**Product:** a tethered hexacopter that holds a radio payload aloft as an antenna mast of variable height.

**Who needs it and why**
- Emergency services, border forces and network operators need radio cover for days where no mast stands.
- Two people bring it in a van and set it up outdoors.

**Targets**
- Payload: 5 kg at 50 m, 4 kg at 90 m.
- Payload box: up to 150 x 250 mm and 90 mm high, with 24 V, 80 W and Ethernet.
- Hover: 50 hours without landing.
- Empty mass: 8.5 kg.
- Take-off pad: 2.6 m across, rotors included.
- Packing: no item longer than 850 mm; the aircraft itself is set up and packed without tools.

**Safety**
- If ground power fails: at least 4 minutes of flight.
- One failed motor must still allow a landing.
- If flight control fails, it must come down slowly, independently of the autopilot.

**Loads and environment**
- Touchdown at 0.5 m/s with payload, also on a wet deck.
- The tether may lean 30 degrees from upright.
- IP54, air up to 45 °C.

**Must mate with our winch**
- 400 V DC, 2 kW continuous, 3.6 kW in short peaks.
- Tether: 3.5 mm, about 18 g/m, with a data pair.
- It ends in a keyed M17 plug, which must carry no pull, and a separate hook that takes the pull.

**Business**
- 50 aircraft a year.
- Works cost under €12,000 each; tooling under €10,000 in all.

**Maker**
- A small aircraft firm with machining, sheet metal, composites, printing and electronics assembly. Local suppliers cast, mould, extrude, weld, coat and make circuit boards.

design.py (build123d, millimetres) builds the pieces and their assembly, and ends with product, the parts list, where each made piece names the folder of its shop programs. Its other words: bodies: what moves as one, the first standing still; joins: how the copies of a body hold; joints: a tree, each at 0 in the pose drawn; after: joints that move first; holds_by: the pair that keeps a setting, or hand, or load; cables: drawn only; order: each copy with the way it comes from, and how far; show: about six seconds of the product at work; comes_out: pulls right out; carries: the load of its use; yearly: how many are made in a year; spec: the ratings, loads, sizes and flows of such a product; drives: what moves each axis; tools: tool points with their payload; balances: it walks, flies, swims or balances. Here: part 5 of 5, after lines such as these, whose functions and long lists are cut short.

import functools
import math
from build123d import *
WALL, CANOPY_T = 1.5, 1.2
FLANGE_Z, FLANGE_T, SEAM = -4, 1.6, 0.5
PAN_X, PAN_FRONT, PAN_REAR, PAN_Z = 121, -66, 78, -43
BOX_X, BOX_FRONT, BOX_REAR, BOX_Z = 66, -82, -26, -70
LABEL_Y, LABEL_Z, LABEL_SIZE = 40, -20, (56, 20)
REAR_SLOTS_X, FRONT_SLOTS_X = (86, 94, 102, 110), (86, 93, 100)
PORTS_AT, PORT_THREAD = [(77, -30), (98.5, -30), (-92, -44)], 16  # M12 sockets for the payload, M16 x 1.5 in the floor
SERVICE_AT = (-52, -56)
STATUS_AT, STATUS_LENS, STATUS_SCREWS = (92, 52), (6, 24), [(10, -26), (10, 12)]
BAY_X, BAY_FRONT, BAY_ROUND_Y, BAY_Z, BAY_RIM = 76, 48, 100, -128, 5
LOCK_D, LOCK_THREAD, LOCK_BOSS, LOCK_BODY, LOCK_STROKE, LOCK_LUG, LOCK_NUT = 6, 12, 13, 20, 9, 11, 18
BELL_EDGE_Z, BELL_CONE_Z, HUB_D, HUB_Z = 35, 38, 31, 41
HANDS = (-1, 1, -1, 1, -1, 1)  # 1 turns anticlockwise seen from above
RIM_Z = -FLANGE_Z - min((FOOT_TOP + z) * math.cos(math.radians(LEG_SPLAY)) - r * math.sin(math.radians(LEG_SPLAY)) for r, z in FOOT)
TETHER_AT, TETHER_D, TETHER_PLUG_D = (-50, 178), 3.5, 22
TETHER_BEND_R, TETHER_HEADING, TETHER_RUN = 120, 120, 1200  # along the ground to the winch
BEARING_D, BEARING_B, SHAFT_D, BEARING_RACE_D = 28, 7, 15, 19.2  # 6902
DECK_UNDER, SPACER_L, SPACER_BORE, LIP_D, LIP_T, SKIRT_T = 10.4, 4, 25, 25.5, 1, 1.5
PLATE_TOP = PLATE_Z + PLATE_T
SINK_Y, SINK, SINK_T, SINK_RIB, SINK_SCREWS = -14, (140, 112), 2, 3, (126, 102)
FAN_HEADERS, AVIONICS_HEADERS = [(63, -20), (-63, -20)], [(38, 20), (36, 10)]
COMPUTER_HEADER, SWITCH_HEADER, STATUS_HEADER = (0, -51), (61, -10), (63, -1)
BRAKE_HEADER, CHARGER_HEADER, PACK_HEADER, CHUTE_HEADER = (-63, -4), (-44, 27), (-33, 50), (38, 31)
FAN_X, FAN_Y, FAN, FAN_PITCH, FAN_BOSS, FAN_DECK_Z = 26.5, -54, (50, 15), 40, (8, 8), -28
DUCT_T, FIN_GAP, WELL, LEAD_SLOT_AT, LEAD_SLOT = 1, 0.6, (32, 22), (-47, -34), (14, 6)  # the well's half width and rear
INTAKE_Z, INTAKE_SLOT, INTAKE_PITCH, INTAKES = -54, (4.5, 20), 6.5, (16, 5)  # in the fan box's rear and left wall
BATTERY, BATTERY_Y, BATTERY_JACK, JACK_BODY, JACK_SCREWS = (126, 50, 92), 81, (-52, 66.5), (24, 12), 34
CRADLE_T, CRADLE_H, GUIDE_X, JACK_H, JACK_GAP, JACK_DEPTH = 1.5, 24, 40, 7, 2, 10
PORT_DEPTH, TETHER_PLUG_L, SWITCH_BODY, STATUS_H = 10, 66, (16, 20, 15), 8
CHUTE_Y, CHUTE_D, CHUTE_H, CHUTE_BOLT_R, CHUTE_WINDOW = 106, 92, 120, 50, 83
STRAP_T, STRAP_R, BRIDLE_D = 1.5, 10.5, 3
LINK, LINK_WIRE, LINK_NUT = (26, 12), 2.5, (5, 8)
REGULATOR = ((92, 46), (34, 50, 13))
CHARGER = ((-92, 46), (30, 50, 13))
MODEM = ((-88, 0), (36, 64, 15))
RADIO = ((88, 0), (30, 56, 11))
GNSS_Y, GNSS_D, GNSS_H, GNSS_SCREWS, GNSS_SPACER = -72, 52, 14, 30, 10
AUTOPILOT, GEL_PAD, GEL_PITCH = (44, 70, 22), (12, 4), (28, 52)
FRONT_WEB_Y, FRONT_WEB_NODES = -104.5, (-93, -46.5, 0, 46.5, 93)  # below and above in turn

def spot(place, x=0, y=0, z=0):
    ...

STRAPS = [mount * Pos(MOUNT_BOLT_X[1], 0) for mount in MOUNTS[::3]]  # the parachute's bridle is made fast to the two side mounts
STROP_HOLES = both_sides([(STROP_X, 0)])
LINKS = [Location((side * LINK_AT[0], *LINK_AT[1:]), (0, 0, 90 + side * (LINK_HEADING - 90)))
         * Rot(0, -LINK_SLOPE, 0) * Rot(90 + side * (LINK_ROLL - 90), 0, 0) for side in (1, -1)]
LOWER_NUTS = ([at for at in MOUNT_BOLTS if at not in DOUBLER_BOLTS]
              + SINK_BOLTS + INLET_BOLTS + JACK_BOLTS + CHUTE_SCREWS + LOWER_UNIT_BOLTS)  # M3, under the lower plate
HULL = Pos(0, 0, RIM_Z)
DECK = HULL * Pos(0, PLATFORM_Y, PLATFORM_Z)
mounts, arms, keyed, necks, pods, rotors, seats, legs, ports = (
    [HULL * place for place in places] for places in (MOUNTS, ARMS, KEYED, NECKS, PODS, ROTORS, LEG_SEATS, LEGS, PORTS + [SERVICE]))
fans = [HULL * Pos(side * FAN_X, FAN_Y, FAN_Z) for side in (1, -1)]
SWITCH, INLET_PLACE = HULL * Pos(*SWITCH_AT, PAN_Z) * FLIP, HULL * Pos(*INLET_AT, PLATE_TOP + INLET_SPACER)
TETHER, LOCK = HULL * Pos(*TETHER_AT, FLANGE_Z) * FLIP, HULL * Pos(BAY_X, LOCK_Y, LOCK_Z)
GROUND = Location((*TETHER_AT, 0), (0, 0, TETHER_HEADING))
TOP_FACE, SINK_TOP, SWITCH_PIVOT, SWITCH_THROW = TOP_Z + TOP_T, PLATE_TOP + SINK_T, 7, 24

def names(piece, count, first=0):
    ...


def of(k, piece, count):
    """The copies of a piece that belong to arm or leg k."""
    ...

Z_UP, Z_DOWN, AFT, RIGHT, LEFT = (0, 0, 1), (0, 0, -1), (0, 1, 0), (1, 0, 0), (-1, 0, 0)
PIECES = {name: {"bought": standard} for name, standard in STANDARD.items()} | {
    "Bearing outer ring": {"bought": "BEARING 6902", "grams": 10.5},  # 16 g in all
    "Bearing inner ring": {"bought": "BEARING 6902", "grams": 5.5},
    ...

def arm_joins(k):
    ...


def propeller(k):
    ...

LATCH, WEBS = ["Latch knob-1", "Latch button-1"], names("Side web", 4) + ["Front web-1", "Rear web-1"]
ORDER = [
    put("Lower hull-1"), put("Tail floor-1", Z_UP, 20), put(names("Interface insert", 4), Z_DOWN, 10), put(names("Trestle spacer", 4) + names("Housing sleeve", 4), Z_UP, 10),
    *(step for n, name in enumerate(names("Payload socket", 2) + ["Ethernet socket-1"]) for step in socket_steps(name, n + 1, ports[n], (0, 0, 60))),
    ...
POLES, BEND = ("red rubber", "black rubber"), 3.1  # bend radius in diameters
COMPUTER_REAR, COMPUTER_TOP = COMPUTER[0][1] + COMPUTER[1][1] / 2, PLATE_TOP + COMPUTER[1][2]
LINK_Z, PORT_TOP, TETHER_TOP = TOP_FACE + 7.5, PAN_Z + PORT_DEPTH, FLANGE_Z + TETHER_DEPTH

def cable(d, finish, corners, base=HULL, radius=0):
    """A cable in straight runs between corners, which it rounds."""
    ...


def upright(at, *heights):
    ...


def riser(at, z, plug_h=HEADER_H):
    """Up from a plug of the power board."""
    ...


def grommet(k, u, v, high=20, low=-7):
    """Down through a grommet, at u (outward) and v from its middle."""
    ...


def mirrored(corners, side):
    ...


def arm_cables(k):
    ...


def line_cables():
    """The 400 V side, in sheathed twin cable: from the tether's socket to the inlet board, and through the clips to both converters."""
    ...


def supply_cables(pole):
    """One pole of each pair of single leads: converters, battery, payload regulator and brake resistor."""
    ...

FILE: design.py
def data_cables():
    fc_x, fc_y, (tx, ty), modem_x, modem_y = AUTOPILOT[0] / 2, AUTOPILOT[1] / 2, TETHER_AT, MODEM[0][0] + 10, MODEM[1][1] / 2
    to_belly = [(38, COMPUTER_REAR, 18), (38, FRONT_WEB_Y + 5, 18), (68, -84, 18)]
    service, (slot_y, slot_z) = BOX_X - PORT_DEPTH, LEAD_SLOT_AT
    routes = [
        [*upright((tx - 1, ty - 4), TETHER_TOP, 14), (tx - 10, 140, LINK_Z), (modem_x, 110, LINK_Z), (modem_x, modem_y, LINK_Z)],
        [(modem_x, -modem_y, LINK_Z), (modem_x, -60, LINK_Z), *upright((-28, -134), LINK_Z, COMPUTER_TOP)],
        [(7, -fc_y, LINK_Z), *upright((7, -134), LINK_Z, COMPUTER_TOP)],
        [(0, y, TOP_FACE + GNSS_SPACER + 2.5) for y in (-fc_y, GNSS_Y + GNSS_D / 2)],
        [(x, 25, LINK_Z) for x in (fc_x, RADIO[0][0] - RADIO[1][0] / 2)],
        [(0, y, LINK_Z) for y in (fc_y, CHUTE_Y - CHUTE_D / 2)],
        *(riser(at, LINK_Z) + [(fc_x, at[1] + SINK_Y, LINK_Z)] for at in AVIONICS_HEADERS),
        riser(CHUTE_HEADER, LINK_Z + 6) + [(CHUTE_HEADER[0], 44, LINK_Z + 6), spot(Location((0, CHUTE_Y, LINK_Z + 6), (0, 0, -60)), CHUTE_D / 2)],
        riser(COMPUTER_HEADER, 39) + upright((0, COMPUTER_REAR - 14), 39, COMPUTER_TOP),
        riser(CHARGER_HEADER, 44) + upright((CHARGER[0][0] + 8, CHARGER[0][1] - 14), 28, PLATE_TOP + CHARGER[1][2]),
        riser(PACK_HEADER, 43) + upright(BATTERY_JACK, 29, PLATE_TOP + JACK_H),
        to_belly + grommet(0, 0.5, -3.1) + [(82, slot_y - 3, slot_z), (57, slot_y - 3, slot_z), (57, -68, slot_z - 2), (57, -72, -54), (40, -73, -58),
                                            (40, *SERVICE_AT), (service, *SERVICE_AT)],
        mirrored(to_belly, -1) + grommet(1, 1, -2) + upright(PORTS_AT[2], -24, PORT_TOP)]
    for u, port in zip((-2, 2), PORTS_AT):  # 24 V to the payload
        start = (REGULATOR[0][0] - 10 + u, REGULATOR[0][1] - REGULATOR[1][1] / 2, 12)
        routes.append([start, *grommet(0, u, 2.5), *upright(port, -25, PORT_TOP)])
    return [cable(3, "grey rubber", route) for route in routes]


def belly_cables():
    slot_y, slot_z = LEAD_SLOT_AT
    fan = [(78, slot_y + 3, slot_z + 3), (70, slot_y + 3, slot_z), (FAN_X + FAN[0] / 2, slot_y + 3, slot_z)]
    routes = [riser(FAN_HEADERS[k], 37) + grommet(k, -3, -1.2) + mirrored(fan, 1 - 2 * k) for k in range(2)]
    routes.append(riser(STATUS_HEADER, 36) + grommet(2, 0, 2.8, 16) + upright((STATUS_AT[0] + 2, STATUS_AT[1] - 14), -22, PAN_Z + WALL + STATUS_H))
    pairs = [cable(1.2, finish, [(x + s, y - s, z + s) for x, y, z in route]) for route in routes for finish, s in zip(POLES, (0.45, -0.45))]
    # a twin lead for each pole of the stop switch
    return pairs + [cable(2, "grey rubber", riser((SWITCH_HEADER[0] + u, SWITCH_HEADER[1]), 40) + grommet(2, u, -1.5, 20, PAN_Z + WALL + SWITCH_BODY[2])) for u in (-2, 2)]


def bridle(k):
    """Aramid cord, 400 daN; its sewn loops aren't drawn, simplified

    A strop is hitched to a side mount's eye, and its loop is led through the roof as the canopy comes down. The slit grommet then shuts the hole,
    and a quick link joins the strop to a leg of the bridle. With both links open the canopy lifts off, and the parachute stays packed.
    """
    side, lid, bar = 1 - 2 * k, PLATE_TOP + CHUTE_H + 8, (LINK[0] - LINK_WIRE) / 2
    strop = [spot(STRAPS[k], z=TOP_FACE + STRAP_R + STRAP_T), *upright(STROP_HOLES[k], 96, 114), spot(LINKS[k], -bar - 12), spot(LINKS[k], -bar)]
    leg = [spot(LINKS[k], bar), spot(LINKS[k], bar + 3), *mirrored([(54, 72, 136), (CHUTE_D / 2 - 12, CHUTE_Y - 16, lid + 4), (20, CHUTE_Y - 8, lid)], side)]
    return [cable(BRIDLE_D, "grey rubber", corners) for corners in (strop, leg)]


# The tether hangs from its plug, landed. For flight the ground station's line has a cable grip and hook, which go in the loop and take its pull.
TETHER_LINE = cable(TETHER_D, "black rubber", [*upright((0, 0), RIM_Z + FLANGE_Z - TETHER_PLUG_L, TETHER_D / 2), (TETHER_RUN, 0, TETHER_D / 2)], GROUND, TETHER_BEND_R)
CABLES = ([TETHER_LINE, *bridle(0), *bridle(1)] + [lead for k in range(6) for lead in arm_cables(k)]
          + line_cables() + supply_cables(0) + supply_cables(1) + data_cables() + belly_cables())

ROTOR_TURNS = (360, 1440, 2880)
product = {
    "name": "Tethered heavy-lift hexacopter",
    "yearly": 50,
    "pieces": PIECES,
    "bodies": {"airframe": ["Lower hull-1"]} | {
        f"rotor {k + 1}": [f"{piece}-{k + 1}" for piece in ("Motor bell", "Motor shaft", "Magnet ring", "Wave washer", "Circlip", "Propeller washer")]
        + [propeller(k)] + of(k, "Bearing inner ring", 2) + of(k, "Propeller screw", 4) for k in range(6)
    } | {"fan 1": ["Fan rotor-1"], "fan 2": ["Fan rotor-2"], "stop lever": ["Stop lever-1"], "latch": LATCH, "battery": ["Battery tray-1", "Battery-1"]},
    "joins": [join for k in range(6) for join in arm_joins(k)]
    + [[nut, "Platform deck-1", "press"] for nut in names("Deck nut", 20)]
    + [[nut, "Lower plate-1", "press"] for nut in names("Clinch nut M3", len(LOWER_NUTS)) + names("Clinch nut M4", 11)]
    + [[nut, f"Leg doubler-{k + 1}", "press"] for k in range(4) for nut in of(k, "Doubler nut", 2)]
    + [[nut, "Upper plate-1", "press"] for nut in names("Avionics nut", 4)]
    + [[nut, "Front web-1" if n < 2 else "Rear web-1", "press"] for n, nut in enumerate(names("Web nut", 7))]
    + [[insert, "Upper hull-1" if n < 6 else "Tail cover-1", "press"] for n, insert in enumerate(names("Rim insert", 8))]
    + [[insert, host, "press"] for piece, host in (("Platform insert", "Platform tray-1"), ("Interface insert", "Lower hull-1"),
                                                   ("Housing insert", "Battery housing-1")) for insert in names(piece, 4)]
    + [[plug, "Upper hull-1", "glue"] for plug in names("Vent plug", 4)]  # bedded in sealant
    + [[spacer, "Lower hull-1", "glue"] for spacer in names("Trestle spacer", 4) + names("Housing sleeve", 4)]  # likewise
    + [[sleeve, f"Leg socket-{k + 1}", "glue"] for k in range(4) for sleeve in of(k, "Leg sleeve", 2)]  # likewise
    + [["Thermal fuse-1", "Brake resistor-1", "glue"]]  # heat-conducting silicone cement
    + [["Heat sink-1", "Lower plate-1", "glue"]]  # bedded in the same, which seals the fins' windows
    + [[piece, "Lower plate-1", "glue"] for piece in WEBS + names("Leg doubler", 4) + ["Duct gasket-1"]]
    + [[pad, other, "glue"] for pad in names("Gel pad", 4) for other in ("Upper plate-1", "Flight controller-1")]
    + [join for n in range(1, 5) for join in ([f"Foot-{n}", f"Leg tube-{n}", "glue"], [f"Snap button-{n}", f"Leg tube-{n}", "snap"],
                                              [f"Snap button-{n}", f"Leg socket-{n}", "snap"])]
    + [["Tail cover-1", "Upper hull-1", "glue"], ["Tail floor-1", "Lower hull-1", "glue"], ["Tether loop-1", "Tether anchor-1", "linked"],
       ["Wear bar-1", "Platform tray-1", "glue"], ["Housing bar-1", "Battery housing-1", "glue"], ["Parachute tape-1", "Parachute-1", "glue"],
       ["Battery-1", "Battery tray-1", "glue"]],  # pack and tray are changed as one cartridge
    "joints": [{"name": f"rotor {k + 1}", "type": "hinge", "on": "airframe", "moves": f"rotor {k + 1}", "at": spot(pods[k], z=DECK_UNDER + BEARING_B),
                "axis": (0, 0, HANDS[k])} for k in range(6)]
    + [{"name": f"fan {n + 1}", "type": "hinge", "on": "airframe", "moves": f"fan {n + 1}", "at": spot(fan), "axis": Z_DOWN} for n, fan in enumerate(fans)]
    + [{"name": "stop switch", "type": "hinge", "on": "airframe", "moves": "stop lever", "at": spot(SWITCH, z=SWITCH_PIVOT), "axis": (1, 0, 0),
        "range": [0, SWITCH_THROW], "holds_by": ["Stop lever-1", "Stop switch-1"]},
       {"name": "battery latch", "type": "slide", "on": "airframe", "moves": "latch", "at": spot(LOCK), "axis": (1, 0, 0),
        "range": [0, LOCK_STROKE], "holds_by": ["Latch knob-1", "Latch body-1"]},
       {"name": "battery", "type": "slide", "on": "airframe", "moves": "battery", "at": spot(HULL, 0, BATTERY_Y, BAY_Z), "axis": Z_DOWN,
        "range": [0, 110], "comes_out": True, "after": {"battery latch": LOCK_STROKE}, "holds_by": ["Latch knob-1", "Battery tray-1"]}],
    # 100 rpm/V gives 0.095 N m/A: 1.1 N m at 12 A and 1.8 N m at 19 A. Hovering with 5 kg and 50 m of tether takes 26 N and 0.9 N m
    # of each propeller, at 1,950 rpm; the peak torque turns it at 2,800 rpm for 53 N, twice the weight, and uses all of the converters' 3.5 kW.
    # The autopilot caps the six together at 300 N, which keeps the winch within 3.6 kW.
    "drives": [{"joint": f"rotor {n}", "by": [f"Stator core-{n}", f"Magnet ring-{n}"], "rated": 1.1, "peak": 1.8, "speed": 2800 * 6} for n in range(1, 7)]
    + [{"joint": f"fan {n}", "by": [f"Fan frame-{n}", f"Fan rotor-{n}"], "rated": 0.003, "peak": 0.004, "speed": 8000 * 6} for n in (1, 2)],
    "tools": [{"on": "Platform deck-1", "at": spot(DECK), "payload_kg": 5}],
    "balances": True,
    "carries": [{"on": ["Platform deck-1"], "newtons": 49}],
    # Rails:
    #   400 V, 4 A in hover and 8 A at peak, from the winch: tether, covered inlet board (a 10 A fuse in each pole, varistor, 17 A choke, bleeders),
    #     sheathed twin cables in clips to both converters. The line floats, watched by the ground station's insulation monitor;
    #     the converters isolate it from the frame and from all other rails. The winch switches it on only while the data pair, which mates last
    #     and parts first, is closed by the modem's transformer. It adds the line's drop (3.5 ohm times its current), so that 400 V arrive.
    #   50 V, 31 A in hover and 64 A at peak: converters and battery, 3.5 and 4 mm leads with XT60 plugs to the power board.
    #     From 54 V its chopper puts what the rotors give back into the brake resistor: 620 W, and 260 J for all six from full speed (21 K).
    #     The branch has a 15 A fuse, and a thermal fuse on the resistor, which opens within about 3 s if the chopper stays on.
    #   40.7 V, 38 A for five minutes: the battery, behind its own soft-start switch, an 80 A fuse and the power board's ideal diode (1.5 W).
    #     Full, it has 46.2 V: 2.5 V under the bus at peak load, and still 2 V under it in hover should the winch not add the line's drop.
    #     The charger refills it while the tether is live. The autopilot reads its voltage, and its gauge over a CAN pair of their own, before arming.
    #   12 V, 3 A, from the power board: computer and modem (1.5 A fuse), each fan (1 A fuse).
    #   5 V, twice 3 A, from the power board: either stage, by a lead of its own, keeps the flight controller and, through it, receiver and radio.
    #     The status lamp has a 0.25 A fuse. The parachute has its own cell, trigger and receiver; its lead to the autopilot carries status and command.
    #   24 V, 4 A, from the payload regulator: two T-coded payload sockets. The D-coded one carries Ethernet; the tether's M17 plug fits none of them.
    # Each motor: its speed controller in the pod (40 A), three 2.5 mm phase leads, 3 mm leads (30 A) through tube, plug and jack to an XT30 plug
    #   and a 20 A fuse on the power board, and a four-core lead with throttle, speed, enable and ground. Throttle (PWM) and speed run from the jack
    #   to that station's own port on the autopilot, so an arm has no number and flies in any socket that its key enters.
    #   There is no encoder and no brake: the controller does both jobs.
    # Each lamp board: 12 V from its speed controller. Each fan: a twin lead to its header on the power board.
    # Enable comes from both 5 V stages through diodes, the stop switch and the parachute's cut-off relay, and reaches each arm through 1 kilohm.
    #   Without it the controllers short their windings, whatever the throttle. The parachute opens its relay 0.3 s before it fires.
    # The stop switch's second pole switches the battery's output off, by the jack's RUN contact.
    "cables": CABLES,
    "order": ORDER,
    "show": [{"move": {f"rotor {n}": turn for n in range(1, 7)} | {"fan 1": turn, "fan 2": turn}, "seconds": 2, "steady": True, "light": True}
             for turn in ROTOR_TURNS],
    "spec": {"grams": 8500, "volts": 400, "watts": 2000, "ip": 54,
             "flows": [{"of": "air", "bar": 0, "in": spot(HULL, FAN_X, BOX_REAR - 6, INTAKE_Z),
                        "out": spot(HULL, REAR_SLOTS_X[1], PAN_REAR - 6, LABEL_Z - 4), "bore": 3}],
             "loads": [{"on": "Tether anchor-1", "newtons": 220, "way": Z_DOWN}]  # full thrust less the empty weight
             + [{"on": "Platform deck-1", "newtons": 54, "way": AFT}]  # a skidding touchdown
             + [{"on": "Wear bar-1", "newtons": 103, "way": (0, -1, 0)}]  # the tether's 220 N, leaning 30 degrees toward the nose
             + [{"on": "Housing bar-1", "newtons": 27, "way": AFT}]  # the same toward the tail, bent by 7 degrees
             + [{"on": eye, "newtons": 360, "way": Z_UP} for eye in names("Bridle eye", 2)]  # the parachute opens with 5 g
             # the other side's arms mirror these three; in flight the opposite rotor balances each
             + [{"on": propeller(k), "newtons": 53, "way": Z_UP, "at": spot(pods[k], z=HUB_Z)} for k in (0, 1, 5)]},
}
